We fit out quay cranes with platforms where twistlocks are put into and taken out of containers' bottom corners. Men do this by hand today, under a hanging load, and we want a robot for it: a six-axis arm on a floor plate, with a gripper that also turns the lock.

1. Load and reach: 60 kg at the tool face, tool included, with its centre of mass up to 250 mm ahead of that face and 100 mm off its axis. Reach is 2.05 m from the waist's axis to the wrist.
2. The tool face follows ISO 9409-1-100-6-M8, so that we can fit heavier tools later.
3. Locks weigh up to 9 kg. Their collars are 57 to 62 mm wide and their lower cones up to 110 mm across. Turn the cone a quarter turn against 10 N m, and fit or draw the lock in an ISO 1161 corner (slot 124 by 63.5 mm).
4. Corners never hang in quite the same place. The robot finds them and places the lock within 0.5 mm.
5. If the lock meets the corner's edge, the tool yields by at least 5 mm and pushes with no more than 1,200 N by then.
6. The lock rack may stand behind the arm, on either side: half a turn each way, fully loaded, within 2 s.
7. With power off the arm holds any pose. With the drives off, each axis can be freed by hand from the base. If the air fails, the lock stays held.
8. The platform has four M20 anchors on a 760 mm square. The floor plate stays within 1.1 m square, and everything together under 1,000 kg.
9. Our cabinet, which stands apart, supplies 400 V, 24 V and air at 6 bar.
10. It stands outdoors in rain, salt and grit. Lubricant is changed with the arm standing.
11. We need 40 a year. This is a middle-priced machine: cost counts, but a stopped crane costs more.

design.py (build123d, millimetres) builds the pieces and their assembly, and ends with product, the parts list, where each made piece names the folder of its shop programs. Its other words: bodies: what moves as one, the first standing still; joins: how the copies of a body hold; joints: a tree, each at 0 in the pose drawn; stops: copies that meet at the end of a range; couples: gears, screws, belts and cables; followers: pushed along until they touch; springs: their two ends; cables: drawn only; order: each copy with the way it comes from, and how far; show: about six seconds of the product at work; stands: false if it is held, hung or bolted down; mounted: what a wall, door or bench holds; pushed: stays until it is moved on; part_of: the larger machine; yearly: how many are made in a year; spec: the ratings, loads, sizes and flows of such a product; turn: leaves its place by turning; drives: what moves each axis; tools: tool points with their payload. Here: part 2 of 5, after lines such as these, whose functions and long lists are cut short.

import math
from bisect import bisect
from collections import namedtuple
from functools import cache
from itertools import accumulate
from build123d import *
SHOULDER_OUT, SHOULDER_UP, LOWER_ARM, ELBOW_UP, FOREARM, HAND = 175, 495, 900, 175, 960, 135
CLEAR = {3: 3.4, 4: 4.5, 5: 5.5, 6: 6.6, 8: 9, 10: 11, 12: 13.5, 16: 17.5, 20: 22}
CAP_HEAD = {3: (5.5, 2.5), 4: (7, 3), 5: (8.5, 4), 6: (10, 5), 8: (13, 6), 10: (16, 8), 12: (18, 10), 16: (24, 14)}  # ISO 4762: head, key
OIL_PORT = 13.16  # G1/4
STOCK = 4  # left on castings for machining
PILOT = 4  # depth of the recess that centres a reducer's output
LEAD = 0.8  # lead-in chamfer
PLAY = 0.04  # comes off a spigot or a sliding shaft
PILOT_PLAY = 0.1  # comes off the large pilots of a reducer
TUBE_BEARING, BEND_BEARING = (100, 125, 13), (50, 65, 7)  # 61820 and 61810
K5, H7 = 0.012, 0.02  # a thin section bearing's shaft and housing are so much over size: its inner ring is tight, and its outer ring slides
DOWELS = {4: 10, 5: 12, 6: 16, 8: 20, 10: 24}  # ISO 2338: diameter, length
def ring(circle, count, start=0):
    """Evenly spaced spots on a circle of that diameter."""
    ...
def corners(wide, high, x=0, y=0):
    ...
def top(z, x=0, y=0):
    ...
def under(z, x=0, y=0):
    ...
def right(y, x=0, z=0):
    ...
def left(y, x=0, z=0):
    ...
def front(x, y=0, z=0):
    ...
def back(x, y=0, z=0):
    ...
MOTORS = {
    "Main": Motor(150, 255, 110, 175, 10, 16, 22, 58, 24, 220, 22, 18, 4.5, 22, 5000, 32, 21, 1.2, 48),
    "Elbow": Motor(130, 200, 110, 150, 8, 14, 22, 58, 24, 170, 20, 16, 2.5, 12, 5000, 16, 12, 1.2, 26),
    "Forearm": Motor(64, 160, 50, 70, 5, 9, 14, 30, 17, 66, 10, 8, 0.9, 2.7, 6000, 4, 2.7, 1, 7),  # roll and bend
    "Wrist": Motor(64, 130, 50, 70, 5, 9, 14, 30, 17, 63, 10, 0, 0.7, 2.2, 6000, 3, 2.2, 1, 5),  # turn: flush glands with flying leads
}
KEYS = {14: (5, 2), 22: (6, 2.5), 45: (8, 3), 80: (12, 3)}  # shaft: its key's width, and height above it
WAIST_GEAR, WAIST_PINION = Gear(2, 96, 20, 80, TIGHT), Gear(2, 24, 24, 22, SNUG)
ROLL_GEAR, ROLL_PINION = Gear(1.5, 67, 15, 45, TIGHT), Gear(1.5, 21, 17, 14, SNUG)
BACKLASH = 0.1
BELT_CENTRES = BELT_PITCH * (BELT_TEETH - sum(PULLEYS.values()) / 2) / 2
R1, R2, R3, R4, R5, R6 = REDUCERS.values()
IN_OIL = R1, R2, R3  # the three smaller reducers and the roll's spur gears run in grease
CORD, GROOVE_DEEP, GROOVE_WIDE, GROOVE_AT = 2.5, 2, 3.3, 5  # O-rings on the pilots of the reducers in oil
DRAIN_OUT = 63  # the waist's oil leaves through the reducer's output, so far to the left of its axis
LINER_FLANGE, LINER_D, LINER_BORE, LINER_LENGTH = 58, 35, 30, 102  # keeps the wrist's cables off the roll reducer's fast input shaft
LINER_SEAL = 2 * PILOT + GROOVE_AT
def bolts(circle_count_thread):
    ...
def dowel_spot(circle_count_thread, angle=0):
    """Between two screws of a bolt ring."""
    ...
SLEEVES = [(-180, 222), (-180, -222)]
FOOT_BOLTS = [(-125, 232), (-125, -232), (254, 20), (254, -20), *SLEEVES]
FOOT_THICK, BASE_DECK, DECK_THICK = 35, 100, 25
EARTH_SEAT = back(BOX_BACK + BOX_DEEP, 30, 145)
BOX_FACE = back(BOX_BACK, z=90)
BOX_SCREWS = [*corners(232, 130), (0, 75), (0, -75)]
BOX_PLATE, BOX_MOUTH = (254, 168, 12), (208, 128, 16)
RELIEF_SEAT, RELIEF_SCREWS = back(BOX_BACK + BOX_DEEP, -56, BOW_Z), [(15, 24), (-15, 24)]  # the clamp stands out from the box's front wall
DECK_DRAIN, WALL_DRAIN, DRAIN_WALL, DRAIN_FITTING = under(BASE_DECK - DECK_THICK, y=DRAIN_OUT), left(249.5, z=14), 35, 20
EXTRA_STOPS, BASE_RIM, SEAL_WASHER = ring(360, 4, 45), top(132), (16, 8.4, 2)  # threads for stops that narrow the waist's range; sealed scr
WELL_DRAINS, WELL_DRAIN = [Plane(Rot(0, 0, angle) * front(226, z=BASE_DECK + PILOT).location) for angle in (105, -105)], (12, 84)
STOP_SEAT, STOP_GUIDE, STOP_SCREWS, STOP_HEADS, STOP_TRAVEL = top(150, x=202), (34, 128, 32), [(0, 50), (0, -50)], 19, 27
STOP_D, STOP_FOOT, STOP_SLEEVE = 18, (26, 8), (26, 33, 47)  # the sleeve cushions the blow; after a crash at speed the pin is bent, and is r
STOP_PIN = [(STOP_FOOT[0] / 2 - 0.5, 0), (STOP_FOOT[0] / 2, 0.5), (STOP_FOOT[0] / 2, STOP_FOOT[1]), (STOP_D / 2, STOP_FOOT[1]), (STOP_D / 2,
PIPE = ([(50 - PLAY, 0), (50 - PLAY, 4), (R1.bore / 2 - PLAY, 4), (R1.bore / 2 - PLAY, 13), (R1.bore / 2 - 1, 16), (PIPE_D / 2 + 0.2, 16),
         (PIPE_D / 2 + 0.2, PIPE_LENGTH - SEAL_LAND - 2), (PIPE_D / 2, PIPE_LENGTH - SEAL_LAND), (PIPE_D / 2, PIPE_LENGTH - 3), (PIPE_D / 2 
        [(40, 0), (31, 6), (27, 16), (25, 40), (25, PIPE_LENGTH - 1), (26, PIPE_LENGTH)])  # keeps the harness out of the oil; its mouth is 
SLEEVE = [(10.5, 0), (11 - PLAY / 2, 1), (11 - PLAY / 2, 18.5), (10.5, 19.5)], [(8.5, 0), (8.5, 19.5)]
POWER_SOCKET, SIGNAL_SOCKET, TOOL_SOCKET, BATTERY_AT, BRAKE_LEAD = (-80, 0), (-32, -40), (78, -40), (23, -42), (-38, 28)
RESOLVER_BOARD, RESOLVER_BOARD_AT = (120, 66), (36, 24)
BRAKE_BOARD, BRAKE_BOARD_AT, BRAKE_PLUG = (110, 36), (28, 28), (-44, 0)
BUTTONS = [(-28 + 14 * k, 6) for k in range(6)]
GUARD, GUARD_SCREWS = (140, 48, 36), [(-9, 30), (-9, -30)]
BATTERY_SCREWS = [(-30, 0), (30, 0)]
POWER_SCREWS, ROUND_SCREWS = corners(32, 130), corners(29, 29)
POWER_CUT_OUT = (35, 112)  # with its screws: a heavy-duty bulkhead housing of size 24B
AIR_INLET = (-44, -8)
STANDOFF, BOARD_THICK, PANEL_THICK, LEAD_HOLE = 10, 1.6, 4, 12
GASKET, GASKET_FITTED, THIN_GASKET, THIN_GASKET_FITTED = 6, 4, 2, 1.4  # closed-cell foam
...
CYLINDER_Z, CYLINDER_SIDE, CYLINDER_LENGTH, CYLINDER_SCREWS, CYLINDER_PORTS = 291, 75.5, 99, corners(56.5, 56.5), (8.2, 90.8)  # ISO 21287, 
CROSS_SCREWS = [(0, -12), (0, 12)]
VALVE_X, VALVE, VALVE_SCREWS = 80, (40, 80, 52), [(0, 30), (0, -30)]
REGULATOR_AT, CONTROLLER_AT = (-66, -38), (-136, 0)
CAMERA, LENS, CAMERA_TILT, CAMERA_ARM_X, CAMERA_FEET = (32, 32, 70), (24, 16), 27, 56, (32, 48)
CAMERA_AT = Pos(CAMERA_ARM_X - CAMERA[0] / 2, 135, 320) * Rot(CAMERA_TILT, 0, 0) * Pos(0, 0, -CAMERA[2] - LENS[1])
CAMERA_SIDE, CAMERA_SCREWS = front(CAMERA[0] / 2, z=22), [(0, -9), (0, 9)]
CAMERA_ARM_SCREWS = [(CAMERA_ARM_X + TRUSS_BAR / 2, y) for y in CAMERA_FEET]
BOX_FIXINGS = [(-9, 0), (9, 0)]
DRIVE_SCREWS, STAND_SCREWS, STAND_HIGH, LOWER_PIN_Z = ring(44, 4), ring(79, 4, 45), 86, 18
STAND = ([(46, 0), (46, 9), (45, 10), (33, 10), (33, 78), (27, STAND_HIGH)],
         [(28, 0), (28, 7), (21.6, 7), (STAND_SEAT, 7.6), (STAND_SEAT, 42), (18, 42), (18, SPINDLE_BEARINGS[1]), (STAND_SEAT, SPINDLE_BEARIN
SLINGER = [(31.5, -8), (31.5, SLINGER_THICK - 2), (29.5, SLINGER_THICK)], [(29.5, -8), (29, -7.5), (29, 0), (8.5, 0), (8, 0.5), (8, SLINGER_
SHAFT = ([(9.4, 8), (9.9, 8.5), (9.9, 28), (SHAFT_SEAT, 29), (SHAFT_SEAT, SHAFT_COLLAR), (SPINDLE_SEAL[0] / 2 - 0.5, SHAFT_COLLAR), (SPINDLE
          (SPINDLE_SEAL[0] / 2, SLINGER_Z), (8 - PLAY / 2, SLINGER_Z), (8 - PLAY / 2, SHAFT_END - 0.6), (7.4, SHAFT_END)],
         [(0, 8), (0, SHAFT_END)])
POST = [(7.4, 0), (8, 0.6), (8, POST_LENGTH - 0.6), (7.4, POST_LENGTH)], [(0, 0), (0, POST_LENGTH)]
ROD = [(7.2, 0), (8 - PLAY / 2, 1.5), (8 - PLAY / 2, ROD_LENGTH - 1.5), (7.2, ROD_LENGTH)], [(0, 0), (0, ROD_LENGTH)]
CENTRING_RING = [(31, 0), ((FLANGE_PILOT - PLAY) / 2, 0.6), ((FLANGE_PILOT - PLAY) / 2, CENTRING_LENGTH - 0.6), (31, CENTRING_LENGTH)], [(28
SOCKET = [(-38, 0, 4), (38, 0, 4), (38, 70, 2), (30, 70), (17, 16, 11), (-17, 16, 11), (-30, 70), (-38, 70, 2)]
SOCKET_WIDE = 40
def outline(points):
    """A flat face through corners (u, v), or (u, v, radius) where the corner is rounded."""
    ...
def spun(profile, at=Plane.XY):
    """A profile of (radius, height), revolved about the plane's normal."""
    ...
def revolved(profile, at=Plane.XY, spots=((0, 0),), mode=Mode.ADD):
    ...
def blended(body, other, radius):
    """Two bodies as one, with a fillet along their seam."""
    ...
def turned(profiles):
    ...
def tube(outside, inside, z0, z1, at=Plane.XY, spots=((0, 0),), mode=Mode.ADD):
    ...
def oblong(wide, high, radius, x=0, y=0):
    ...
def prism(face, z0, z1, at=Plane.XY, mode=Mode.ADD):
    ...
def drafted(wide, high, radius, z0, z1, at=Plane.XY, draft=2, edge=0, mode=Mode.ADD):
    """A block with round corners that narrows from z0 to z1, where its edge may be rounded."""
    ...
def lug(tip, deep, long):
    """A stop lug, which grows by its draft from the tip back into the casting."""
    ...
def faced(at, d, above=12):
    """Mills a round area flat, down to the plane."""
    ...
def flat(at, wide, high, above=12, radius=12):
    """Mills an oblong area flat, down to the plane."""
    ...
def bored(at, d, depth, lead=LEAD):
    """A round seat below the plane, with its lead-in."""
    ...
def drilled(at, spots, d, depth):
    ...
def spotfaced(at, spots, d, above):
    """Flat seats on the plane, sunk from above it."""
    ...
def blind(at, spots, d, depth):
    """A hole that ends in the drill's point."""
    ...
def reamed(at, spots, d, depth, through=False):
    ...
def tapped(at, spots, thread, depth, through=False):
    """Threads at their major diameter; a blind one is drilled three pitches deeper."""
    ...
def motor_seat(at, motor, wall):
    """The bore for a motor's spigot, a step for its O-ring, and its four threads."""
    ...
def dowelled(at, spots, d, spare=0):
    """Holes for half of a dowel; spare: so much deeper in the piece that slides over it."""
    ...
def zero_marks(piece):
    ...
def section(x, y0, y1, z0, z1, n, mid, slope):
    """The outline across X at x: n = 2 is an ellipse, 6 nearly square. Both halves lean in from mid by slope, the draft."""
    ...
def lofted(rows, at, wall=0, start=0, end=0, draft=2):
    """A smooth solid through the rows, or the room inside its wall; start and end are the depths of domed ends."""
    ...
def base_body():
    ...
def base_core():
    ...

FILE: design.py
def make_base():
    deck, below = top(BASE_DECK + PILOT), under(BASE_DECK - DECK_THICK)
    with BuildPart() as base:
        add(base_body())
        add(base_core(), mode=Mode.SUBTRACT)
        flat(under(0, x=-30), 700, 600, radius=42)
        for x, y in SLEEVES:
            bored(under(0, x, y), 22, 12)
        spotfaced(below, bolts(R1.output_bolts), 28, 8)
        drilled(below, bolts(R1.output_bolts), CLEAR[16], DECK_THICK + 2 * STOCK)
        tapped(RELIEF_SEAT, RELIEF_SCREWS, 5, 11)
        spotfaced(DECK_DRAIN, [(0, 0)], 28, 8)
        tapped(DECK_DRAIN, [(0, 0)], OIL_PORT, DECK_THICK, through=True)
        tapped(WALL_DRAIN, [(0, 0)], OIL_PORT, DRAIN_WALL, through=True)
        faced(deck, 298)
        bored(deck, R1.output, PILOT)
        bored(top(BASE_DECK), 100 + PLAY, 4)
        spotfaced(top(BASE_DECK - 1.6), [(0, DRAIN_OUT)], 20, 1.6)  # for an O-ring
        dowelled(top(BASE_DECK), dowel_spot(R1.output_bolts), R1.dowel)
        spotfaced(top(FOOT_THICK), FOOT_BOLTS, 28, 30)
        drilled(top(FOOT_THICK), FOOT_BOLTS, CLEAR[16], FOOT_THICK)
        flat(STOP_SEAT, 64, 144)
        tapped(STOP_SEAT, STOP_SCREWS, 12, 24)
        tapped(EARTH_SEAT, [(0, 0)], 6, 12)
        tapped(BASE_RIM, EXTRA_STOPS, 8, 17, through=True)
        for wall in WELL_DRAINS:
            blind(wall, [(0, 0)], *WELL_DRAIN)
        tapped(BOX_FACE, BOX_SCREWS, 6, 12)
        zero_marks("Base")
    return base.part


# ================================================================ turning frame
@cache
def frame_body():
    with BuildPart() as frame:
        foot = blended(spun(POT), lofted(SADDLE, LEVEL, start=22, end=30), 8)
        column = blended(foot, lofted(COLUMN, UPRIGHT), 16)
        add(blended(column, spun(DRUM, left(0, SHOULDER_OUT, SHOULDER_UP)), 20))
        for side in (left, right):
            drafted(56, 44, 8, 0, 11, side(0, -186, 208), draft=4)  # lug that meets the waist stop
            drafted(80, 96, 8, 0, 177, side(0, z=226), draft=1.2, edge=3)  # pad by which it is lifted and gripped
        lug(FRAME_LUG, LUGS["shoulder"], 125)
    return frame.part


@cache
def frame_core():
    axis = left(0, SHOULDER_OUT, SHOULDER_UP)
    with BuildPart() as core:
        add(lofted([(268, *COLUMN[0][1:]), *COLUMN[1:]], UPRIGHT, wall=16))
        tube(330, 0, -90, -6, axis, mode=Mode.SUBTRACT)
        revolved(DRUM_CORE, axis)
        revolved(POT_CORE)
        revolved(PINION_CORE, WAIST_MOTOR)
    return core.part


def make_frame():
    foot = under(FRAME_FOOT)
    with BuildPart() as frame:
        add(frame_body())
        add(frame_core(), mode=Mode.SUBTRACT)
        faced(foot, 356)
        bored(foot, R1.body, R1.length - R1.z1 + 2)
        tapped(foot, bolts(R1.case_bolts), 12, 23)
        dowelled(foot, dowel_spot(R1.case_bolts), R1.dowel)
        faced(WAIST_SEAL, 96, 6)
        bored(WAIST_SEAL, 80, 8.5)
        bored(WAIST_SEAL.offset(-8.5), PIPE_CAP[0], 28, lead=0)
        faced(WAIST_MOTOR, 208)
        motor_seat(WAIST_MOTOR, MOTORS["Main"], 8)
        tapped(top(WAIST_MOTOR.origin.Z), CAP_SCREWS, 5, 11)
        tapped(WAIST_PLUG_FACE, WAIST_PLUGS, OIL_PORT, 34, through=True)
        tapped(WAIST_LEVEL, [(0, 0)], OIL_PORT, 37, through=True)
        faced(STOP_POST_SEAT, 46)
        tapped(STOP_POST_SEAT, [(0, 0)], 8, 22)
        tapped(FRAME_BUFFER, [(0, 0)], 8, 16)
        tapped(COLUMN_DRAIN, [(0, 0)], OIL_PORT, 15)
        drilled(COLUMN_DRAIN, [(0, 0)], 10, 72)
        faced(right(DRUM_LIP, SHOULDER_OUT, SHOULDER_UP), 350)
        faced(SHOULDER_SEAT, 300)
        bored(SHOULDER_SEAT, R2.body, 39)
        tapped(SHOULDER_SEAT, bolts(R2.case_bolts), 12, 25)
        dowelled(SHOULDER_SEAT, dowel_spot(R2.case_bolts), R2.dowel)
        faced(SHOULDER_MOTOR, 310)
        motor_seat(SHOULDER_MOTOR, MOTORS["Main"], 29)
        tapped(SHOULDER_MOTOR, SHOULDER_PLUGS, OIL_PORT, 27, through=True)
        zero_marks("Frame")
    return frame.part


# ================================================================ lower arm
@cache
def lower_arm_body():
    with BuildPart() as arm:
        beam = blended(lofted([(*row, ARM_PARTING) for row in BEAM], UPRIGHT), spun(LOWER_BOSS, left(0)), 20)
        add(blended(beam, spun(UPPER_BOSS, left(0, z=LOWER_ARM)), 20))
        drafted(DAMPER_OUT, DAMPER_SIDE + 24, 10, 0, DAMPER_SIDE + 12, right(ARM_PARTING, DAMPER_OUT / 2, DAMPER_UP), edge=6)  # pad of the damper
        for hub, (out, along) in zip((LOWER_HUB, UPPER_HUB), STRIKES.values()):
            drafted(2 * out, STRIKE_SIDE + 12, 8, 0, STRIKE_SIDE - 4, right(ARM_PARTING, z=hub.z + along), edge=5)
        for seat in CLAMP_SEATS:
            drafted(84, 40, 12, -26, STOCK, seat, draft=5)
    return arm.part


@cache
def lower_arm_core():
    with BuildPart() as core:
        add(lofted(BEAM, UPRIGHT, wall=ARM_WALL))
        for hub in (LOWER_HUB, UPPER_HUB):
            axis, floor, r = left(0, z=hub.z), hub.seat - STOCK, hub.mouth / 2
            tube(hub.lid + 10, 0, floor, 0, axis, mode=Mode.SUBTRACT)
            revolved([(0, hub.lid_face - 45), (r - 3, hub.lid_face - 45), (r, hub.lid_face - STOCK), *hub.room, (0, floor)], axis)
    return core.part


def lid_screws(hub):
    return ring(hub.lid - 18, 6, 30)


def make_lower_arm():
    with BuildPart() as arm:
        add(lower_arm_body())
        add(lower_arm_core(), mode=Mode.SUBTRACT)
        for hub in (LOWER_HUB, UPPER_HUB):
            inner, seat, outer = left(hub.face + PILOT, z=hub.z), right(hub.seat, z=hub.z), right(hub.lid_face, z=hub.z)
            spots, thread = bolts(hub.reducer.output_bolts), hub.reducer.output_bolts[2]
            faced(inner, hub.lid + 84)
            bored(inner, hub.reducer.output, PILOT)
            dowelled(inner.offset(-PILOT), dowel_spot(hub.reducer.output_bolts), hub.reducer.dowel)
            faced(outer, 244)
            bored(outer, hub.mouth + 8, 1.6, lead=0)  # for the lid's O-ring
            spotfaced(seat, spots, CAP_HEAD[thread][0] + 5, STOCK + 1)
            drilled(seat, spots, CLEAR[thread], hub.face - hub.seat)
            drilled(seat.offset(STOCK), HUB_VENTS, CLEAR[6], 20)
            tapped(outer, lid_screws(hub), 5, 11)
        for seat in CLAMP_SEATS:
            flat(seat, 100, 56)
            tapped(seat, CLAMP_SCREWS, 5, 10)
        tapped(DAMPER_SEAT, [(0, 0)], 8, 24, through=True)
        zero_marks("Lower arm")
    return arm.part


# ================================================================ elbow housing and forearm
@cache
def elbow_housing_body():
    with BuildPart() as house:
        add(blended(lofted(HOUSE, LEVEL), spun(ELBOW_DRUM, left(0)), 20))
        ends = [(HOUSE_BACK - 5.8, 0), (HOUSE_BACK - 2, -190), (HOUSE_FRONT + 2, -190), (HOUSE_FRONT + 5.8, 0), (HOUSE_FRONT + 2, 190), (HOUSE_BACK - 2, 190)]
        prism(outline(ends), -200, 400, mode=Mode.INTERSECT)  # draft on both ends
        for boss in LOAD_BOSSES:
            revolved([(0, -14), (28, -14), (19, 3, 3), (0, 4)], boss)
        for tip, long in zip(ELBOW_LUGS, (88, -LUG_TIP)):
            lug(tip, LUGS["elbow"], long)
    return house.part


@cache
def elbow_housing_core():
    room = [(HOUSE_BACK + 22, *HOUSE[0][1:]), *HOUSE[1:-1], (HOUSE_FRONT - 28, *HOUSE[-1][1:])]
    middle, long = (HOUSE_BACK + HOUSE_FRONT) / 2, HOUSE_FRONT - HOUSE_BACK + 190
    with BuildPart() as core:
        add(lofted(room, LEVEL, wall=HOUSE_WALL))
        drafted(long, 170, 46, 0, 106, left(0, middle, 187), edge=38)  # both openings, and their prints
        drafted(long, 170, 46, 0, 62, right(0, middle, 187), edge=38)
        for u, _ in BLOCK_SCREWS[:2]:
            prism(oblong(90, 54, 13, u + math.copysign(31, u)), -16, 0, BLOCK_SEAT, Mode.SUBTRACT)  # lugs
        tube(246, 0, -150, 78, left(0), mode=Mode.SUBTRACT)
        revolved(ELBOW_CORE, left(0))
    return core.part


def make_elbow_housing():
    nose, rear = front(HOUSE_FRONT, z=ELBOW_UP), back(HOUSE_BACK, z=ELBOW_UP)
    with BuildPart() as house:
        add(elbow_housing_body())
        add(elbow_housing_core(), mode=Mode.SUBTRACT)
        faced(right(ELBOW_LIP), 270)
        faced(ELBOW_SEAT, 226)
        bored(ELBOW_SEAT, R3.body, 34)
        tapped(ELBOW_SEAT, bolts(R3.case_bolts), 10, 21)
        dowelled(ELBOW_SEAT, dowel_spot(R3.case_bolts), R3.dowel)
        flat(ELBOW_MOTOR, 138, 134, 20)
        motor_seat(ELBOW_MOTOR, MOTORS["Elbow"], 24)
        tapped(ELBOW_MOTOR.offset(STOCK), ELBOW_PLUGS, OIL_PORT, 28, through=True)
        for wall, seat in ((HARNESS_ENTRY, TRUNK_CLAMP[0] + 2), (ELBOW_EXIT, 58)):
            faced(wall, seat)
            bored(wall, GROMMET_HOLE, 16, lead=0)
        tapped(HARNESS_ENTRY, TRUNK_SCREWS, 5, 13, through=True)
        flat(nose, 440, 400, radius=42)
        tapped(nose, CASE_SCREWS, 10, 20)
        dowelled(nose, CASE_DOWELS, 10)
        flat(rear, 340, 370, radius=42)
        tapped(rear, HOOD_SCREWS, 6, 14)
        tapped(BLOCK_SEAT, BLOCK_SCREWS, 8, 16, through=True)
        for boss in LOAD_BOSSES:
            tapped(boss.offset(4), [(0, 0)], 8, 13)
        for seat in ELBOW_BUFFERS:
            tapped(seat, [(0, 0)], 8, 16)
        zero_marks("Elbow housing")
    return house.part


def hood_rim(inset):
    """The rear cover's outline where it meets the housing, drawn flat about the roll axis."""
    _, low, high, near, far, n, mid = HOOD[-1]
    wire = LEVEL * section(HOUSE_BACK, low + inset, high - inset, near + inset, far - inset, n, mid, math.tan(math.radians(2)))
    return HOOD_FACE.location.inverse() * Face(wire)


def make_rear_cover():
    skin = lofted(HOOD, LEVEL, start=40)
    with BuildPart() as room:
        add(lofted([*HOOD[:-1], (HOUSE_BACK + 1, *HOOD[-1][1:])], LEVEL, wall=HOOD_WALL, start=40))
        tube(HOOD_BOSS, 0, -2, 170, HOOD_FACE, HOOD_SCREWS, Mode.SUBTRACT)
    with BuildPart() as cover:
        add(skin)
        add(room.part, mode=Mode.SUBTRACT)
        tube(500, 0, -1, THIN_GASKET_FITTED, HOOD_FACE, mode=Mode.SUBTRACT)  # room for the gasket
        tube(COLLARS[6], 0, 0, 4, HOOD_FACE, HOOD_SCREWS)
        tube(16, 0, 8, 170, HOOD_FACE, HOOD_SCREWS, Mode.SUBTRACT)  # wells for the screws
        tube(CLEAR[6], 0, 0, 8, HOOD_FACE, HOOD_SCREWS, Mode.SUBTRACT)
    return cover.part


def cover_gasket(outer, inner, spots, boss, thread):
    """A band under a cover's rim, with an ear round each screw"""
    with BuildPart() as opening:
        prism(inner, -1, THIN_GASKET + 1)
        tube(boss, 0, -1, THIN_GASKET + 1, spots=spots, mode=Mode.SUBTRACT)
    with BuildPart() as gasket:
        prism(outer, 0, THIN_GASKET)
        add(opening.part, mode=Mode.SUBTRACT)
        tube(COLLARS[thread] + 0.4, 0, 0, THIN_GASKET, spots=spots, mode=Mode.SUBTRACT)
    return gasket.part


def make_rear_gasket():
    return cover_gasket(hood_rim(0), hood_rim(HOOD_WALL + 2), HOOD_SCREWS, HOOD_BOSS, 6)


CASE_ROWS = Plane((0, 0, 0), (0, 0, 1), (-1, 0, 0))  # along z from the elbow housing's front face, about the roll axis; x is the robot's left


@cache
def gear_case_body():
    with BuildPart() as case:
        add(lofted(CASE, CASE_ROWS))
        revolved([(0, 17), (48, 17, 4), (50, 37), (69, 37, 4), (71, 70), (0, 70)], mode=Mode.SUBTRACT)
    return case.part


@cache
def gear_case_core():
    with BuildPart() as core:  # pockets in the rear face
        drafted(300, 270, 30, STOCK, 30, under(0, 39, 21))
        for x, y, r in CASE_POCKETS:
            revolved([(0, -STOCK - 1), (r, -STOCK - 1), (r - 3, 42, 10), (0, 42)], spots=[(x, y)])
    return core.part


def make_gear_case():
    face, rear = top(CASE_THICK), under(0)
    sunk = R4.length - R4.z1 + 1
    with BuildPart() as case:
        add(gear_case_body())
        add(gear_case_core(), mode=Mode.SUBTRACT)
        faced(rear, 440)
        motor_seat(Plane(Rot(0, 0, ROLL_MOTOR_ANGLE) * ROLL_MOTOR.location), MOTORS["Forearm"], 35)
        bored(rear, 62, 8.5)
        bored(rear.offset(-8.5), 52, 10, lead=0)
        dowelled(rear, [(u, -v) for u, v in CASE_DOWELS], 10, spare=1)
        faced(face, 340)
        bored(face, R4.body, sunk)
        bored(face.offset(-sunk), 108, CASE_THICK - sunk - 13, lead=0)
        tapped(face, bolts(R4.case_bolts), 8, 17)
        dowelled(face, dowel_spot(R4.case_bolts), R4.dowel)
        for port in GREASE_PORTS:
            tapped(port, [(0, 0)], OIL_PORT, 15)
            drilled(port, [(0, 0)], 8, 56)
        spotfaced(top(CASE_SEATS), CASE_SCREWS[:-1], 18, CASE_THICK - CASE_SEATS)
        spotfaced(top(CASE_SEATS, -3.5, -3.5), CASE_SCREWS[-1:], 28, CASE_THICK - CASE_SEATS)  # open to the outside
        drilled(top(CASE_SEATS), CASE_SCREWS, CLEAR[10], CASE_SEATS + STOCK)
    return case.part


def make_nose():
    with BuildPart() as nose:
        turned(NOSE)
        spotfaced(top(NOSE_SEATS), bolts((R4.case_bolts[0] + 10, *R4.case_bolts[1:])), 25, 66)  # open to the outside
        drilled(top(NOSE_SEATS), bolts(R4.case_bolts), CLEAR[8], NOSE_SEATS)
        zero_marks("Nose")
    return nose.part


def forearm_tube_body():
    journal, end = TUBE_JOURNAL[-2][0] + 2.5, TUBE_LENGTH + 4
    with BuildPart() as arm:
        revolved([(0, -9.5), (journal, -7), (journal, 84), (63, 85), *TUBE_SKIN[1:], (74, end - 1.5), (38, end + 5.5), (0, end + 5.5)])
    return arm.part


def forearm_tube_core():
    (small, start), (large, end) = TUBE_BORE[0], TUBE_BORE[-1]
    with BuildPart() as core:
        revolved([(0, start - 47), (small, start - 45), *TUBE_BORE[1:-1], (large, end + 45), (0, end + 48)])
    return core.part

def make_forearm_tube():
    with BuildPart() as arm:
        turned((TUBE_JOURNAL[:-1] + TUBE_SKIN + TUBE_END, TUBE_BORE))
        tube(160, TUBE_RELIEF, TUBE_SEATS - 6, TUBE_SEATS, mode=Mode.SUBTRACT)  # seat of the screw heads
        tapped(under(0), bolts(R4.output_bolts), 8, 16)
        drilled(top(TUBE_LENGTH), bolts(TUBE_BOLTS), CLEAR[8], TUBE_LENGTH - TUBE_SEATS)
        dowelled(under(0), dowel_spot(R4.output_bolts), R4.dowel)
        dowelled(top(TUBE_LENGTH), dowel_spot(TUBE_BOLTS, 90), 6, spare=1)
        zero_marks("Forearm tube")
    return arm.part


# ================================================================ wrist
def keyhole(inset=0):
    """The wrist seen from the side: the round cheek, blended into the root that holds the bend motor."""
    with BuildSketch() as side:
        Circle(CHEEK_R - inset)
        with Locations((-BELT_CENTRES / 2, 0)):
            SlotCenterToCenter(BELT_CENTRES, 2 * (ROOT_R - inset))
        fillet(side.vertices().filter_by_position(Axis.X, -CHEEK_R, -20), 70 + inset)
    return side.sketch.face()


@cache
def wrist_fork_body():
    with BuildPart() as fork:
        for cheek in (RIGHT_CHEEK, LEFT_CHEEK):
            loft([Plane((0, 0, 0), cheek.x_dir, cheek.z_dir) * keyhole(-2.5), cheek.offset(STOCK) * keyhole()], ruled=True)
        revolved([(0, WRIST_BACK - 7), (74, WRIST_BACK - 3), (74, WRIST_BACK + 22, 10), (67, -225, 60), (60, -170), (0, -170)], front(0))
    return fork.part


@cache
def wrist_fork_core():
    with BuildPart() as core:
        for side in (left, right):
            drafted(2 * FORK_DEPTH, 280, 12, 0, FORK_GAP / 2, side(0), edge=5)
        drafted(30, 108, 5, -6, 0, BEND_STOP_SEAT, draft=10, mode=Mode.SUBTRACT)  # pad of the bend's stop
        revolved([(0, -110), (52, -110), (54, -84), (54, 0), (26, 0), (26, 74), (24, 100), (0, 100)], left(0))
        revolved([(0, -110), (43, -110), (45, -84), (45, 74), (43, 100), (0, 100)], left(0, x=-BELT_CENTRES))  # room of the bend motor
        revolved([(0, WRIST_BACK - 54), (46, WRIST_BACK - 50), (46, WRIST_BACK + 10), (42, -BELT_CENTRES), (0, -BELT_CENTRES)], front(0))
        prism(oblong(56, 30, 12, x=-BELT_CENTRES - 36), 0, 58, left(0))  # way of the turn motor's cables
    return core.part


def make_wrist_fork():
    rear = back(WRIST_BACK)
    with BuildPart() as fork:
        add(wrist_fork_body())
        add(wrist_fork_core(), mode=Mode.SUBTRACT)
        for cheek in (RIGHT_CHEEK, LEFT_CHEEK):
            flat(cheek, 640, 290, radius=42)
            tapped(cheek, COVER_SCREWS, 5, 9)
        bored(RIGHT_CHEEK, R5.body, 25)
        tapped(RIGHT_CHEEK, bolts(R5.case_bolts), 6, 15)
        tapped(RIGHT_CHEEK, [(u - BELT_CENTRES, v) for u, v in MOTOR_PLATE_SCREWS], 5, 12)
        dowelled(RIGHT_CHEEK, dowel_spot(R5.case_bolts), R5.dowel)
        bored(LEFT_CHEEK, BEND_BEARING[1] + H7, 15, lead=0.5)  # right through, so that the bearing finds its own place
        tapped(LEFT_CHEEK, shifted(COUPLING_SCREWS, COUPLING_SPOT), 4, 9)
        blind(RIGHT_CHEEK, TOOLING_HOLES, *TOOLING_WELL)
        reamed(LEFT_CHEEK, TOOLING_HOLES, 6, LEFT_CHEEK.origin.Y - RIGHT_CHEEK.origin.Y - TOOLING_WELL[1], through=True)
        tapped(BEND_STOP_SEAT, BEND_STOP_SCREWS, 5, 18, through=True)
        faced(rear, 170)
        bored(rear, 100, 5)
        tapped(rear, bolts(TUBE_BOLTS), 8, 17)
        dowelled(rear, dowel_spot(TUBE_BOLTS, 90), 6)
        zero_marks("Wrist fork")
    return fork.part


def wrist_cover(height, inset, edge):
    with BuildPart() as room:
        extrude(keyhole(inset + COVER_WALL), height - COVER_WALL)
        fillet(room.faces().sort_by(Axis.Z)[-1].edges(), edge - COVER_WALL)
        prism(keyhole(inset), 0, 4, mode=Mode.SUBTRACT)  # the rim is wider than the wall
        prism(keyhole(inset + COVER_RIM), 0, 4)
        tube(COVER_BOSS, 0, 0, height, spots=COVER_SCREWS, mode=Mode.SUBTRACT)
    with BuildPart() as cover:
        prism(keyhole(inset), THIN_GASKET_FITTED, height)
        fillet(cover.faces().sort_by(Axis.Z)[-1].edges(), edge)
        add(room.part, mode=Mode.SUBTRACT)
        tube(COLLARS[5], 0, 0, 4, spots=COVER_SCREWS)
        tube(10, 0, COVER_SEATS, height, spots=COVER_SCREWS, mode=Mode.SUBTRACT)
        tube(CLEAR[5], 0, 0, COVER_SEATS, spots=COVER_SCREWS, mode=Mode.SUBTRACT)
    return cover.part


def make_belt_cover():
    return wrist_cover(BELT_COVER, 0, 32)


def make_cable_cover():
    return wrist_cover(CABLE_COVER, CABLE_COVER_INSET, 30)


def make_belt_gasket():
    return cover_gasket(keyhole(), keyhole(COVER_RIM), COVER_SCREWS, COVER_BOSS, 5)


def make_cable_gasket():
    return cover_gasket(keyhole(CABLE_COVER_INSET), keyhole(CABLE_COVER_INSET + COVER_RIM), COVER_SCREWS, COVER_BOSS, 5)


def make_bend_stop():
    """Drawn flat: x as in the wrist, y is its height"""
    flat_at = right(BEND_STOP_THICK / 2).location.inverse()
    upper, lower = (Plane(flat_at * seat.location) for seat in BEND_BUFFERS)
    (a, b), (c, d) = ([tuple(seat.from_local_coords((u, 0)))[:2] for u in ends] for seat, ends in ((lower, (12, -12)), (upper, (-12, 12))))
    floor = BEND_STOP_SEAT.origin.X
    with BuildPart() as block:
        prism(outline([(floor, a[1]), a, b, (floor + BEND_STOP_HIGH, b[1] + 6, 2), (floor + BEND_STOP_HIGH, c[1] - 6, 2), c, d, (floor, d[1])]), 0, BEND_STOP_THICK)
        drilled(Plane(flat_at * BEND_STOP_SEAT.offset(BEND_STOP_HIGH).location), BEND_STOP_SCREWS, CLEAR[5], BEND_STOP_HIGH)
        for seat in (upper, lower):
            tapped(seat, [(0, 0)], 6, 12)
    return block.part


@cache
def tilt_housing_body():
    wide = TILT_HALF + 3
    with BuildPart() as tilt:
        revolved([(0, -wide), (TILT_R - 2, -wide, 6), (TILT_R, 0), (TILT_R - 2, wide, 6), (0, wide)], left(0))
        revolved([(0, 20), (55, 20), (55, TILT_R), (0, TILT_R)], front(0))
        prism(outline([(TILT_FACE + 5, 0), (TILT_FACE + 3, -60), (100, -60), (100, 60), (TILT_FACE + 3, 60)]), -100, 100, mode=Mode.SUBTRACT)
    return tilt.part


@cache
def tilt_housing_core():
    with BuildPart() as core:
        revolved([(0, -35), (77, -35, 2), (77, 42, 6), (0, 42)], left(0))
        prism(oblong(60, 200, 0, x=TILT_FACE + 12), -100, 100, mode=Mode.SUBTRACT)
        revolved([(0, 30), (39, 30), (39, 125), (0, 128)], front(0))
    return core.part


def make_tilt_housing():
    drive, idle, face = right(-TILT_HALF), left(TILT_HALF), front(TILT_FACE)
    with BuildPart() as tilt:
        add(tilt_housing_body())
        add(tilt_housing_core(), mode=Mode.SUBTRACT)
        faced(face, 190)
        bored(face, TILT_BORE, 20)
        tapped(face, bolts(R6.case_bolts), 5, 13)
        dowelled(face, dowel_spot(R6.case_bolts), R6.dowel, spare=0.5)
        faced(drive, 190)
        bored(drive, R5.output, PILOT)
        tapped(drive.offset(-PILOT), bolts(R5.output_bolts), 8, 15, through=True)
        dowelled(drive.offset(-PILOT), dowel_spot(R5.output_bolts), R5.dowel)
        faced(idle, 190)
        bored(idle, TRUNNION_PILOT, 3, lead=0.5)
        bored(idle.offset(-3), 28, 10, lead=0)
        tapped(idle.offset(-3), bolts(TRUNNION_BOLTS), 5, 9, through=True)
        zero_marks("Tilt housing")
    return tilt.part


def make_trunnion():
    with BuildPart() as trunnion:
        turned(TRUNNION)
        drilled(top(TRUNNION_LENGTH), bolts(TRUNNION_BOLTS), CLEAR[5], TRUNNION_LENGTH)
    return trunnion.part


def make_bend_motor_plate():
    motor = MOTORS["Forearm"]
    with BuildPart() as plate:
        with BuildSketch():
            RectangleRounded(72, 126, 30)
            Circle(motor.spigot / 2 + 0.2, mode=Mode.SUBTRACT)
            with Locations(*MOTOR_PLATE_SCREWS):
                SlotCenterToCenter(4, CLEAR[5], mode=Mode.SUBTRACT)  # slides to tighten the belt
        extrude(amount=MOTOR_PLATE_THICK)
        tapped(top(MOTOR_PLATE_THICK), ring(motor.circle, 4, 45), 5, MOTOR_PLATE_THICK, through=True)
    return plate.part


def make_turn_adapter():
    with BuildPart() as adapter:
        turned(ADAPTER)
        drilled(under(0), bolts(R6.case_bolts), CLEAR[5], ADAPTER_THICK)
        reamed(top(ADAPTER_THICK), dowel_spot(R6.case_bolts), R6.dowel, ADAPTER_THICK, through=True)
        tapped(under(-ADAPTER_SPIGOT), ring(MOTORS["Wrist"].circle, 4, 45), 5, ADAPTER_SPIGOT + ADAPTER_FLOOR, through=True)
        zero_marks("Turn adapter")
    return adapter.part


def make_tool_flange():
    face = top(FLANGE_THICK)
    with BuildPart() as flange:
        turned(FLANGE)
        drilled(top(FLANGE_FLOOR), bolts(R6.output_bolts), CLEAR[6], FLANGE_FLOOR - PILOT)
        reamed(under(PILOT), dowel_spot(R6.output_bolts), R6.dowel, FLANGE_FLOOR - PILOT, through=True)
        tapped(face, FLANGE_BOLTS, 8, FLANGE_THICK, through=True)
        reamed(face, FLANGE_DOWEL, 8, 10)
        zero_marks("Tool flange")
    return flange.part


# ================================================================ gears, lids and small pieces of the arm
def keyed(d, clear=0):
    """The section of a shaft with its key, toward +x."""
    wide, high = KEYS[d]
    with BuildSketch() as shaft:
        Circle(d / 2)
        Rectangle(d / 2 + high + clear, wide, align=(Align.MIN, Align.CENTER))
    return shaft.sketch.face()


def gear_blank(gear, stock=0):
    tip, bore = gear.module * (gear.teeth + 2) / 2, (gear.bore - gear.tight) / 2
    return [(tip, 0), (tip, gear.width)], [(bore + 0.6, 0), (bore - stock, 0.6 + stock), (bore - stock, gear.width - 0.6 - stock), (bore + 0.6, gear.width)]


def spur_gear(gear):
    """Involute teeth of 20 degrees; the bore is shrunk on over a key"""
    pitch, pressure = gear.module * gear.teeth / 2, math.radians(20)
    base, root, tip = pitch * math.cos(pressure), pitch - 1.25 * gear.module, pitch + gear.module

    def flank(radius, side, tooth):
        roll = math.acos(min(base / radius, 1))
        half = (math.pi * gear.module / 2 - BACKLASH) / (2 * pitch) + math.tan(pressure) - pressure - math.tan(roll) + roll
        angle = 2 * math.pi * tooth / gear.teeth + side * half
        return radius * math.cos(angle), radius * math.sin(angle)

    foot, edges = max(base, root), []
    for k in range(gear.teeth):
        for side in (-1, 1):
            edges.append(Edge.make_three_point_arc(flank(foot, side, k), flank(pitch, side, k), flank(tip, side, k)))
            if foot > root:
                edges.append(Edge.make_line(flank(root, side, k), flank(foot, side, k)))
        edges += [Edge.make_line(flank(tip, -1, k), flank(tip, 1, k)), Edge.make_line(flank(root, 1, k), flank(root, -1, k + 1))]
    wide, high = KEYS[gear.bore]
    with BuildPart() as wheel:
        prism(Face(Wire(edges)), 0, gear.width)
        revolved([(0, 0), *gear_blank(gear)[1], (0, gear.width)], mode=Mode.SUBTRACT)
        Box(gear.bore / 2 + high + 0.3, wide, gear.width, align=(Align.MIN, Align.CENTER, Align.MIN), mode=Mode.SUBTRACT)
    return wheel.part


def make_waist_gear():
    return spur_gear(WAIST_GEAR)


def make_waist_pinion():
    return spur_gear(WAIST_PINION)


def make_roll_gear():
    return spur_gear(ROLL_GEAR)


def make_roll_pinion():
    return spur_gear(ROLL_PINION)


def make_cable_pipe():
    with BuildPart() as pipe:
        turned(PIPE)
    return pipe.part


def make_roll_liner():
    with BuildPart() as liner:  # its flange is clamped between the forearm tube and the reducer's output
        turned(LINER)
    return liner.part


def make_tube_spacer():
    with BuildPart() as spacer:
        turned(TUBE_SPACER)
    return spacer.part


def make_bend_spacer():
    with BuildPart() as spacer:
        turned(BEND_SPACER)
    return spacer.part


def make_stop_post():
    with BuildPart() as post:
        turned(STOP_POST)
        drilled(top(STOP_POST_LENGTH), [(0, 0)], 10, STOP_POST_LENGTH)
    return post.part


def make_guide_sleeve():
    with BuildPart() as sleeve:
        turned(SLEEVE)
    return sleeve.part


def make_stop_pin():
    with BuildPart() as pin:
        turned(STOP_PIN)
    return pin.part


def make_stop_guide():
    (wide, long, high), (foot, thick) = STOP_GUIDE, STOP_FOOT
    with BuildPart() as guide:
        prism(oblong(wide, long, 8), 0, high)
        flat(top(thick - 1), STOP_D + 0.4, STOP_D + 2 * STOP_TRAVEL, high - thick + 1, radius=STOP_D / 2)
        flat(under(thick + 0.2), foot + 0.6, foot + 2 * STOP_TRAVEL + 0.6, thick + 0.2, radius=foot / 2)
        spotfaced(top(STOP_HEADS), STOP_SCREWS, 20, high - STOP_HEADS)
        drilled(top(STOP_HEADS), STOP_SCREWS, CLEAR[12], STOP_HEADS)
    return guide.part


def hub_lid(hub):
    with BuildPart() as lid:
        with BuildSketch():
            Circle(hub.lid / 2)
            Circle(GROMMET_HOLE / 2, mode=Mode.SUBTRACT)
            with Locations(*lid_screws(hub)):
                Circle(CLEAR[5] / 2, mode=Mode.SUBTRACT)
        extrude(amount=3)
        tapped(top(3), TRUNK_SCREWS, 5, 3, through=True)
    return lid.part


def make_shoulder_lid():
    return hub_lid(LOWER_HUB)


def make_elbow_lid():
    return hub_lid(UPPER_HUB)


def conduit_seat(z):
    """The bore of a split clamp, with a rib that lies in one groove of the conduit."""
    r, root, half = CONDUIT / 2, CONDUIT_ROOT / 2, CLAMP_SIZE[1] / 2
    side = [(root, 0.6), (r, 1), (r, half - 1), (r + 1, half), (0, half)]
    revolved([(u, -v) for u, v in side[::-1]] + side, left(0, z=z), mode=Mode.SUBTRACT)


def clamp_foot(rise):
    with BuildPart() as clamp:
        prism(oblong(*CLAMP_SIZE, 8), 0, rise)
        prism(oblong(38, rise - 27, 5), -CLAMP_SIZE[1], CLAMP_SIZE[1], left(0, z=(rise - CONDUIT / 2) / 2), Mode.SUBTRACT)
        conduit_seat(rise)
        tube(CLEAR[5], 0, 0, rise, spots=CLAMP_SCREWS, mode=Mode.SUBTRACT)
    return clamp.part


def make_conduit_clamp():
    return clamp_foot(CLAMP_RISE)


def make_tall_clamp():
    return clamp_foot(TALL_RISE)


def make_clamp_cap():
    with BuildPart() as cap:
        tube(CONDUIT + 12, 0, -CLAMP_SIZE[1] / 2, CLAMP_SIZE[1] / 2, left(0))
        split(bisect_by=Plane.XY)
        prism(oblong(*CLAMP_SIZE, 8), 0, CLAMP_EARS)
        conduit_seat(0)
        tube(CLEAR[5], 0, 0, CLAMP_EARS, spots=CLAMP_SCREWS, mode=Mode.SUBTRACT)
    return cap.part


def make_notice_card():
    with BuildPart() as card:  # hangs by one corner, at the origin
        with BuildSketch():
            with Locations((15 - CARD[0] / 2, 15 - CARD[1] / 2)):
                RectangleRounded(*CARD[:2], 4)
            Circle(CLEAR[6] / 2, mode=Mode.SUBTRACT)
        extrude(amount=CARD[2])
    return card.part


def make_card_bracket():
    t = BRACKET_THICK
    with BuildPart() as bracket:  # lies under the upper conduit clamp
        with BuildSketch(Plane.XZ) as side:
            Polygon((-35, 0), (CARD_REACH, 0), (CARD_REACH, CARD_RISE + 13), (CARD_REACH - t, CARD_RISE + 13), (CARD_REACH - t, t), (-35, t), align=None)
            fillet(side.vertices().sort_by_distance((CARD_REACH, 0))[0], 2 * t)
            fillet(side.vertices().sort_by_distance((CARD_REACH - t, t))[0], t)
        extrude(amount=13, both=True)
        drilled(under(0), CLAMP_SCREWS, CLEAR[5], t)
        tapped(front(CARD_REACH, z=CARD_RISE), [(0, 0)], 5, t, through=True)
    return bracket.part


# ================================================================ connector box
def board_holes(size, at=(0, 0)):
    return corners(size[0] - 10, size[1] - 10, *at)


def shifted(spots, at):
    return [(u + at[0], v + at[1]) for u, v in spots]


def make_connector_plate():
    face = top(PANEL_THICK)
    with BuildPart() as plate:
        with BuildSketch():
            RectangleRounded(*BOX_PLATE)
            with Locations(*BOX_SCREWS):
                Circle(CLEAR[6] / 2, mode=Mode.SUBTRACT)
            with Locations(POWER_SOCKET):
                RectangleRounded(*POWER_CUT_OUT, 3, mode=Mode.SUBTRACT)
            with Locations(SIGNAL_SOCKET, TOOL_SOCKET):
                Circle(12.5, mode=Mode.SUBTRACT)
            with Locations(BRAKE_LEAD):
                Circle(LEAD_HOLE / 2, mode=Mode.SUBTRACT)
            with Locations(AIR_INLET):
                Circle(7.25, mode=Mode.SUBTRACT)
        extrude(amount=PANEL_THICK)
        tapped(face, board_holes(RESOLVER_BOARD, RESOLVER_BOARD_AT) + board_holes(BRAKE_BOARD, BRAKE_BOARD_AT), 3, PANEL_THICK, through=True)
        tapped(face, shifted(ROUND_SCREWS, SIGNAL_SOCKET) + shifted(ROUND_SCREWS, TOOL_SOCKET) + shifted(BATTERY_SCREWS, BATTERY_AT), 3, PANEL_THICK, through=True)
        tapped(face, shifted(POWER_SCREWS, POWER_SOCKET) + shifted(GUARD_SCREWS, BRAKE_BOARD_AT), 4, PANEL_THICK, through=True)
    return plate.part


def make_box_gasket():
    with BuildPart() as gasket:
        with BuildSketch():
            RectangleRounded(*BOX_PLATE)
            RectangleRounded(*BOX_MOUTH, mode=Mode.SUBTRACT)
            with Locations(*BOX_SCREWS):
                Circle(5.1, mode=Mode.SUBTRACT)  # for the spacers that the screws clamp on
        extrude(amount=GASKET)
    return gasket.part


def make_guard_gasket():
    wide, high, _ = GUARD
    with BuildPart() as gasket:
        prism(oblong(wide, high, 6, x=-9), 0, THIN_GASKET)
        prism(oblong(wide - 7, high - 7, 3, x=-9), 0, THIN_GASKET, mode=Mode.SUBTRACT)
    return gasket.part


def make_key_membrane():
    wide, high, *rest = KEY_WELL
    with BuildPart() as membrane:  # the brake buttons are pressed through it
        prism(oblong(wide - 1, high - 1, *rest), 0, 0.5)
    return membrane.part


def bare_board(size, pegs=()):
    with BuildPart() as board:
        prism(oblong(*size, 0), 0, BOARD_THICK)
        tube(3.2, 0, 0, BOARD_THICK, spots=board_holes(size), mode=Mode.SUBTRACT)
        for peg in pegs:
            tube(3, 0, 0, BOARD_THICK, spots=[peg], mode=Mode.SUBTRACT)
    return board.part


def make_resolver_board():
    return bare_board(RESOLVER_BOARD)


def make_brake_board():
    return bare_board(BRAKE_BOARD, shifted([(-5.82, 2.36), (-5.82, -2.36)], BRAKE_PLUG))  # pegs of a Micro-Fit 3.0 header


def make_button_guard():
    wide, high, deep = GUARD
    with BuildPart() as guard:
        prism(oblong(wide, high, 6, x=-9), 0, deep)
        fillet(guard.faces().sort_by(Axis.Z)[-1].edges(), 3)
        prism(oblong(14, high + 24, 5, x=-9), 0, 6)
        prism(oblong(wide + 1, high + 1, 6, x=-9), 0, THIN_GASKET_FITTED, mode=Mode.SUBTRACT)
        prism(oblong(wide - 6, high - 6, 3, x=-9), 0, deep - 3, mode=Mode.SUBTRACT)
        prism(oblong(90, 20, 6, 7, 6), 19, deep - 1)  # well over the buttons
        prism(oblong(*KEY_WELL), KEY_FLOOR, deep, mode=Mode.SUBTRACT)
        tube(9, 0, 18, 22, spots=BUTTONS, mode=Mode.SUBTRACT)
        tube(CLEAR[4], 0, 0, 6, spots=GUARD_SCREWS, mode=Mode.SUBTRACT)
    return guard.part


# ================================================================ gripper
def both_sides(spots):
    return [(s * u, s * v) for s in (1, -1) for u, v in spots]


def make_centring_ring():
    with BuildPart() as centre:
        turned(CENTRING_RING)
    return centre.part


def make_bottom_plate():
    long, wide, thick = BOTTOM_PLATE
    with BuildPart() as plate:
        prism(oblong(long, wide, 8), 0, thick)
        bored(under(0), FLANGE_PILOT, 5, lead=0.5)
        drilled(top(thick), FLANGE_BOLTS + POSTS, CLEAR[8], thick)
        drilled(top(thick), both_sides(shifted(VALVE_SCREWS, (VALVE_X, 0))), CLEAR[4], thick)
        reamed(top(thick), FLANGE_DOWEL, 8, thick, through=True)
    return plate.part


def make_post():
    with BuildPart() as post:
        turned(POST)
        for end in (under(0), top(POST_LENGTH)):
            tapped(end, [(0, 0)], 8, 18)
        drilled(left(8, z=POST_LENGTH / 2), [(0, 0)], 5, 16)  # for a tommy bar
    return post.part


def make_deck():
    long, wide, thick = DECK
    with BuildPart() as deck:
        with BuildSketch():
            RectangleRounded(long, wide, 4)
            Circle(32, mode=Mode.SUBTRACT)
            with Locations((VALVE_X, 0), (-VALVE_X, 0)):
                SlotOverall(60, 20, rotation=90, mode=Mode.SUBTRACT)
            with Locations(corners(2 * TRUSS_FEET[0], wide)):  # a driver reaches the towers' inner screws through these
                SlotOverall(20, 8, rotation=90, mode=Mode.SUBTRACT)
        extrude(amount=thick)
        spotfaced(under(POST_SUNK), POSTS, 16.2, POST_SUNK)
        drilled(under(POST_SUNK), POSTS, 8.1, thick - POST_SUNK)
        drilled(top(thick), [FLOAT_SWITCH_AT], FLOAT_SWITCH[0] + 0.5, thick)
        for edge in (right(-wide / 2, z=thick / 2), left(wide / 2, z=thick / 2)):
            tapped(edge, SHIELD_SCREWS, 5, 12)
        tapped(front(long / 2, z=thick / 2), BOX_FIXINGS, 4, 10)
        tapped(back(-long / 2, CLAMP_ASIDE, thick / 2), CLAMP_SCREWS, 5, 10)
    return deck.part


def make_shield():
    wide, high, thick = SHIELD
    with BuildPart() as shield:  # its upper edge stops the floating head
        with BuildSketch():
            with Locations((0, high / 2 + BOTTOM_PLATE[2] - DECK_Z - DECK[2] / 2)):
                RectangleRounded(wide, high, 3)
        extrude(amount=thick)
        drilled(top(thick), SHIELD_SCREWS, CLEAR[5], thick)
    return shield.part


def make_float_pin():
    with BuildPart() as pin:
        turned(FLOAT_PIN)
        for end in (under(0), top(FLOAT_LENGTH)):
            drilled(end, [(0, 0)], CLEAR[8], FLOAT_LENGTH / 2 + 1)
    return pin.part


def make_float_sleeve():
    with BuildPart() as sleeve:
        turned(FLOAT_SLEEVE)
    return sleeve.part


def make_camera_arm():
    """Drawn flat: its x and y are the gripper's y and z"""
    pad = Plane(front(CAMERA_ARM_X).location.inverse() * CAMERA_AT * CAMERA_SIDE.location)
    head = [(*tuple(pad.from_local_coords(spot))[:2], 6) for spot in ((14, -20), (14, 20), (-14, 20))]
    near, far = CAMERA_FEET[0] - 8, CAMERA_FEET[1] + 8
    with BuildPart() as arm:
        prism(outline([(near, TOWER_Z), (far, TOWER_Z), (far, TOWER_Z + 16, 8), *head, (near, TOWER_Z + 28, 8)]), 0, TRUSS_BAR)
        drilled(pad.offset(TRUSS_BAR), CAMERA_SCREWS, CLEAR[4], TRUSS_BAR)
        tapped(right(TOWER_Z, z=TRUSS_BAR / 2), [(y, 0) for y in CAMERA_FEET], 5, 10)
    return arm.part


def make_float_spring():
    with BuildPart() as spring:
        tube(SPRING_D, SPRING_D - 2 * SPRING_WIRE, 0, SPRING_FITTED)
    return spring.part

def make_middle_plate():
    long, wide, thick = MIDDLE_PLATE
    face = top(thick)
    with BuildPart() as plate:
        with BuildSketch():
            RectangleRounded(long, wide, 4)
            with Locations((VALVE_X, 0), (-VALVE_X, 0)):
                SlotOverall(44, 20, rotation=90, mode=Mode.SUBTRACT)
        extrude(amount=thick)
        bored(face, 28, thick + 0.5, lead=0.5)
        reamed(face, POSTS, SLEEVE_SEAT, thick, through=True)
        drilled(face, TRUSS_SCREWS, CLEAR[6], thick)
        drilled(face, DRIVE_SCREWS + CAMERA_ARM_SCREWS, CLEAR[5], thick)
        drilled(face, [REGULATOR_AT], 8, thick)  # for its air tube
        drilled(face, shifted(BOX_FIXINGS, REGULATOR_AT) + shifted(BOX_FIXINGS, CONTROLLER_AT), CLEAR[4], thick)
        tapped(face, STAND_SCREWS, 6, thick, through=True)
        drilled(left(wide / 2, 9, 5.5), [(0, 0)], 5, 50)  # drains the gear motor's face
    return plate.part


def make_truss():
    """Drawn flat: x as in the gripper, y is its height."""
    a, b, low, high = TOWER_IN + TRUSS_BAR, TOWER_OUT - TRUSS_BAR, TOWER_Z + TRUSS_BAR, TOWER_TOP - 16
    with BuildPart() as truss:
        prism(outline([(TOWER_IN, TOWER_Z), (TOWER_OUT, TOWER_Z), (TOWER_OUT, TOWER_TOP), (TOWER_IN, TOWER_TOP)]), 0, TRUSS_BAR)
        prism(outline([(a, low, 4), (b, low, 4), (b, low + 10, 4), (a, low + 98, 4)]), 0, TRUSS_BAR, mode=Mode.SUBTRACT)
        prism(outline([(a, low + 120, 4), (b, low + 32, 4), (b, high, 4), (a, high, 4)]), 0, TRUSS_BAR, mode=Mode.SUBTRACT)
        drilled(top(TRUSS_BAR), shifted(CROSS_SCREWS, (TRUSS_FEET[1], CYLINDER_Z)), CLEAR[5], TRUSS_BAR)
        tapped(top(TRUSS_BAR, y=TIE_Z), TIE_SCREWS, 5, TRUSS_BAR, through=True)
        tapped(right(TOWER_Z, z=TRUSS_BAR / 2), [(x, 0) for x in TRUSS_FEET], 6, 15)
        tapped(left(TOWER_TOP, GUIDE_X, TRUSS_BAR / 2), [(u, 0) for u, _ in GUIDE_SCREWS[:2]], 6, 16, through=True)
    return truss.part


def make_tie_bar():
    long, wide, thick = TIE
    with BuildPart() as bar:
        prism(oblong(long, wide, 2, y=TOWER_HALF + wide / 2), 0, thick)
        tube(CONE_ROOM, 0, 0, thick, mode=Mode.SUBTRACT)
        drilled(left(TOWER_HALF + wide, z=thick / 2), both_sides(TIE_SCREWS), CLEAR[5], wide)
    return bar.part


def make_cylinder_plate():
    half = TOWER_HALF - TRUSS_BAR
    with BuildPart() as plate:
        prism(oblong(2 * half, CYLINDER_PLATE_HIGH, 2), 0, TRUSS_BAR)
        drilled(top(TRUSS_BAR), [(0, 0)], 20, TRUSS_BAR)
        drilled(top(TRUSS_BAR), CYLINDER_SCREWS, CLEAR[8], TRUSS_BAR)
        for edge in (front(half, z=TRUSS_BAR / 2), back(-half, z=TRUSS_BAR / 2)):
            tapped(edge, [(v, u) for u, v in CROSS_SCREWS], 5, 10)
    return plate.part


def make_guide_block():
    """The rods run along its z."""
    long, wide, high = GUIDE
    with BuildPart() as block:
        prism(oblong(wide, high, 2), 0, long)
        reamed(top(long), RODS, 18, long, through=True)
        drilled(left(high / 2, z=long / 2), [(v, u) for u, v in GUIDE_SCREWS], CLEAR[6], high)
    return block.part


def make_guide_rod():
    with BuildPart() as rod:
        turned(ROD)
        for end in (under(0), top(ROD_LENGTH)):
            tapped(end, [(0, 0)], 8, 18)
    return rod.part


def make_yoke():
    drop = ROD_Z - CYLINDER_Z
    with BuildPart() as yoke:
        half = [(15, -drop - 15, 10), (15, -16, 12), (42, -16, 4), (42, 16, 4)]
        prism(outline(half + [(-u, v, r) for u, v, r in half[::-1]]), 0, YOKE_THICK)
        drilled(top(YOKE_THICK), RODS, CLEAR[8], YOKE_THICK)
        drilled(top(YOKE_THICK), [(0, -drop)], CLEAR[10], YOKE_THICK)
    return yoke.part


def make_jaw():
    """Its gripping face is z = 0."""
    thick, wide, high = JAW
    with BuildPart() as jaw:
        prism(oblong(wide, high, 4), -thick, 0)
        spotfaced(top(-9), RODS, 14, 9)
        drilled(top(-9), RODS, CLEAR[8], thick - 9)
        for v in (-8, 0, 8):
            flat(top(-1, y=v), 30, 4, 1, radius=1.9)  # grooves that bite through dirt
    return jaw.part


def make_bearing_stand():
    with BuildPart() as stand:
        turned(STAND)
        drilled(top(10), STAND_SCREWS, CLEAR[6], 10)
        for wall in (left(33, z=LOWER_PIN_Z), right(-33, z=LOWER_PIN_Z)):
            drilled(wall, [(0, 0)], 8, 14)  # the cross pin is driven in and out here
    return stand.part


def make_socket_shaft():
    with BuildPart() as shaft:
        turned(SHAFT)
        reamed(under(8), [(0, 0)], 12, 19)
        reamed(left(10, z=LOWER_PIN_Z), [(0, 0)], 4, 20, through=True)
        reamed(left(8, z=104), [(0, 0)], 5, 16, through=True)
    return shaft.part


def make_slinger():
    with BuildPart() as slinger:
        turned(SLINGER)
    return slinger.part


def make_cone_socket():
    """Drawn flat: its y is the axis that it turns about."""
    with BuildPart() as socket:
        prism(outline(SOCKET), 0, SOCKET_WIDE)
        reamed(right(0, z=SOCKET_WIDE / 2), [(0, 0)], 16, 17, through=True)
        reamed(top(SOCKET_WIDE), [(0, 8)], 5, SOCKET_WIDE, through=True)
    return socket.part


# ================================================================ bought: reducers and motors
def races(r):
    return 10 + r.race / 2, r.length - r.race - (5 if r is R5 else 3)


def bolted_through(r):
    return r in (R4, R5)


def pilot_play(r):
    """The bend's pilots are closer, because the hand has a second bearing."""
    return PLAY if r is R5 else PILOT_PLAY


def groove(d, z):
    tube(d + 2 * GROOVE_DEEP, d - 2 * GROOVE_DEEP, z - GROOVE_WIDE / 2, z + GROOVE_WIDE / 2, mode=Mode.SUBTRACT)


def make_reducer_case(r):
    with BuildPart() as case:
        tube(r.body - pilot_play(r), r.output + 1, 8, r.length)
        chamfer(case.faces().filter_by(Axis.Z).edges().group_by(SortBy.RADIUS)[-1], LEAD)
        tube(r.flange, r.output + 1, r.z0, r.z1)
        tube(r.output + r.race, 0, 8, 8 + r.race / 2, mode=Mode.SUBTRACT)
        for z in races(r):
            tube(r.output + r.race, 0, z, z + r.race, mode=Mode.SUBTRACT)
        tube(CLEAR[r.case_bolts[2]], 0, r.z0, r.z1, spots=bolts(r.case_bolts), mode=Mode.SUBTRACT)
        face, deep = r.z0 if r is R5 else r.z1, DOWELS[r.dowel] / 2 + 1
        tube(r.dowel, 0, face - deep, face + deep, spots=dowel_spot(r.case_bolts), mode=Mode.SUBTRACT)
        if r is R5:  # its back faces the belt, and has seals of its own
            tube(r.output + r.race, 0, r.length - r.race / 2, r.length, mode=Mode.SUBTRACT)
        if r in IN_OIL:
            groove(r.body, r.z1 + GROOVE_AT)
    return case.part


def make_reducer_output(r):
    thread, spots = r.output_bolts[2], bolts(r.output_bolts)
    with BuildPart() as carrier:  # with the cranks and cycloid discs inside it
        tube(r.output - pilot_play(r), r.bore, 0, r.length)
        chamfer(carrier.faces().sort_by(Axis.Z)[0].edges(), LEAD)
        for z in races(r):
            tube(r.flange, r.output - r.race - 0.1, z - 0.05, z + r.race + 0.05, mode=Mode.SUBTRACT)
        tube(r.bore + 6.1, 0, r.length / 3 - 0.05, r.length / 2 + 0.05, mode=Mode.SUBTRACT)  # locates the input
        tube(r.dowel, 0, 0, DOWELS[r.dowel] / 2 + 1, spots=dowel_spot(r.output_bolts), mode=Mode.SUBTRACT)
        if r is R1:
            groove(r.bore, GROOVE_AT)  # seals on the cable pipe
            tube(12, 0, 0, r.length, spots=[(0, DRAIN_OUT)], mode=Mode.SUBTRACT)  # ways for the oil, down to the drain
            tube(8, 0, 0, r.output / 2, left(0, z=22), mode=Mode.SUBTRACT)
        if r is R4:
            tube(LINER_FLANGE, 0, 0, 2 * PILOT, mode=Mode.SUBTRACT)
            groove(r.bore, LINER_SEAL)
        if r is R5:
            tube(r.bore + 10, 0, r.length - 5, r.length, mode=Mode.SUBTRACT)
        if bolted_through(r):
            tube(CLEAR[thread], 0, 0, r.length, spots=spots, mode=Mode.SUBTRACT)
            tube(14, 0, r.length - 9, r.length, spots=spots, mode=Mode.SUBTRACT)
        else:
            tube(thread, 0, 0, 2 * thread, spots=spots, mode=Mode.SUBTRACT)
    return carrier.part


def make_input_gear(r, motor, face):
    """Goes onto the keyed shaft of a motor whose flange lies at z = face."""
    end = face - motor.reach
    with BuildPart() as gear:
        tube(r.bore - 0.1, 0, 10, end + motor.seat)
        tube(r.bore + 6, 0, r.length / 3, r.length / 2)
        prism(keyed(motor.shaft, 0.3), end - 2, end + motor.seat, mode=Mode.SUBTRACT)
    return gear.part


def make_input_shaft(r, shoulder, seat, width, end, bore=0):
    """Carries a gear or a pulley on a keyed seat."""
    with BuildPart() as shaft:
        tube(r.bore - 0.1, 0, r.length / 3, shoulder)
        tube(r.bore + 6, 0, r.length / 3, r.length / 2)
        tube(seat, 0, shoulder, end)
        chamfer(shaft.faces().sort_by(Axis.Z)[-1].edges(), 0.5)
        prism(keyed(seat), shoulder, shoulder + width - 1)
        if bore:
            tube(bore, 0, 0, end, mode=Mode.SUBTRACT)
    return shaft.part


def motor_inside(m):
    """Outer and inner diameter, start and end of each ring in a motor."""
    room, journal, l = round(0.82 * m.side), m.shaft + 3, m.length
    return {"stator": (room, room / 2 + 1, round(0.15 * l), round(0.58 * l)), "brake": (room, journal + 0.1, round(0.68 * l), round(0.82 * l)),
            "resolver": (0.6 * room, journal + 0.6, round(0.82 * l), round(0.91 * l))}


def motor_bearings(m):
    return 2, round(0.61 * m.length)


def make_motor_housing(m):
    cover, notch, room = round(0.84 * m.length), CAP_HEAD[m.screw][0] / 2 + 1.2, motor_inside(m)["stator"][0]
    with BuildPart() as motor:
        prism(oblong(m.side - 4, m.side - 4, 0), 0, cover)
        prism(oblong(m.side, m.side, 0), cover, m.length)
        chamfer(motor.faces().sort_by(Axis.Z)[-1].edges(), m.side / 30)
        for x, y in ring(m.circle + 2 * math.sqrt(2) * (30 - notch), 4, 45):
            prism(oblong(60, 60, notch, x, y), 0, m.length, mode=Mode.SUBTRACT)
        prism(oblong(m.side, m.side, 12), 0, m.flange)
        tube(m.spigot - PLAY, 0, -5, 0)
        tube(m.plug, 0, -3, m.proud, front(m.side / 2, z=m.socket), [(-0.6 * m.plug, 0), (0.6 * m.plug, 0)])  # keyed plugs, or glands
        tube(CLEAR[m.screw], 0, 0, m.flange, spots=ring(m.circle, 4, 45), mode=Mode.SUBTRACT)
        tube(room, 0, round(0.12 * m.length), round(0.6 * m.length), mode=Mode.SUBTRACT)
        tube(room, 0, round(0.68 * m.length), m.length - 6, mode=Mode.SUBTRACT)
        tube(m.shaft + 4, 0, -5, cover, mode=Mode.SUBTRACT)
        tube(m.shaft + 13, 0, -5, 1, mode=Mode.SUBTRACT)  # seat of the oil seal
        for z in motor_bearings(m):
            tube(2 * m.shaft + 3, 0, z, z + m.shaft / 2, mode=Mode.SUBTRACT)
    return motor.part


def make_motor_rotor(m):
    room, _, z0, z1 = motor_inside(m)["stator"]
    with BuildPart() as rotor:
        tube(m.shaft, 0, -m.reach, 0)
        chamfer(rotor.faces().sort_by(Axis.Z)[0].edges(), 0.5)
        prism(keyed(m.shaft), 1 - m.reach, m.seat - m.reach)
        tube(m.shaft + 3, 0, m.seat - m.reach, round(0.92 * m.length))
        tube(room / 2, 0, z0, z1)
    return rotor.part


def make_ring(outside, inside, z0, z1):
    with BuildPart() as part:
        tube(outside, inside, z0, z1)
    return part.part


def ball_row(size):
    """The circle and the diameter of a thin section bearing's balls."""
    bore, outside, _ = size
    return (bore + outside) / 2, (outside - bore) / 4


def make_thin_ring(size, outer):
    (bore, outside, width), (circle, ball) = size, ball_row(size)
    with BuildPart() as race:
        tube(*((outside, circle + 0.6 * ball) if outer else (circle - 0.6 * ball, bore)), 0, width)
        with Locations((0, 0, width / 2)):
            Torus(circle / 2, (ball + PLAY) / 2, mode=Mode.SUBTRACT)
    return race.part


def make_thin_balls(size):
    circle, ball = ball_row(size)
    middle = top(size[2] / 2)
    with BuildPart() as balls:
        tube(circle + 0.35 * ball, circle - 0.35 * ball, -0.2 * ball, 0.6 * ball, middle)  # cage
        with Locations(middle), PolarLocations(circle / 2, round(1.85 * circle / ball)):
            Sphere(ball / 2)
    return balls.part


def make_shaft_seal(shaft, outside, width):
    a, b = shaft / 2, outside / 2
    lip = (b - a) / 4
    with BuildPart() as seal:
        revolved([(a + lip, 0), (b, 0), (b, width), (b - lip, width), (b - lip, lip), (a + 1.6 * lip, lip), (a + 1.2 * lip, 0.85 * width), (a, 0.85 * width), (a, 0.6 * width)])
    return seal.part
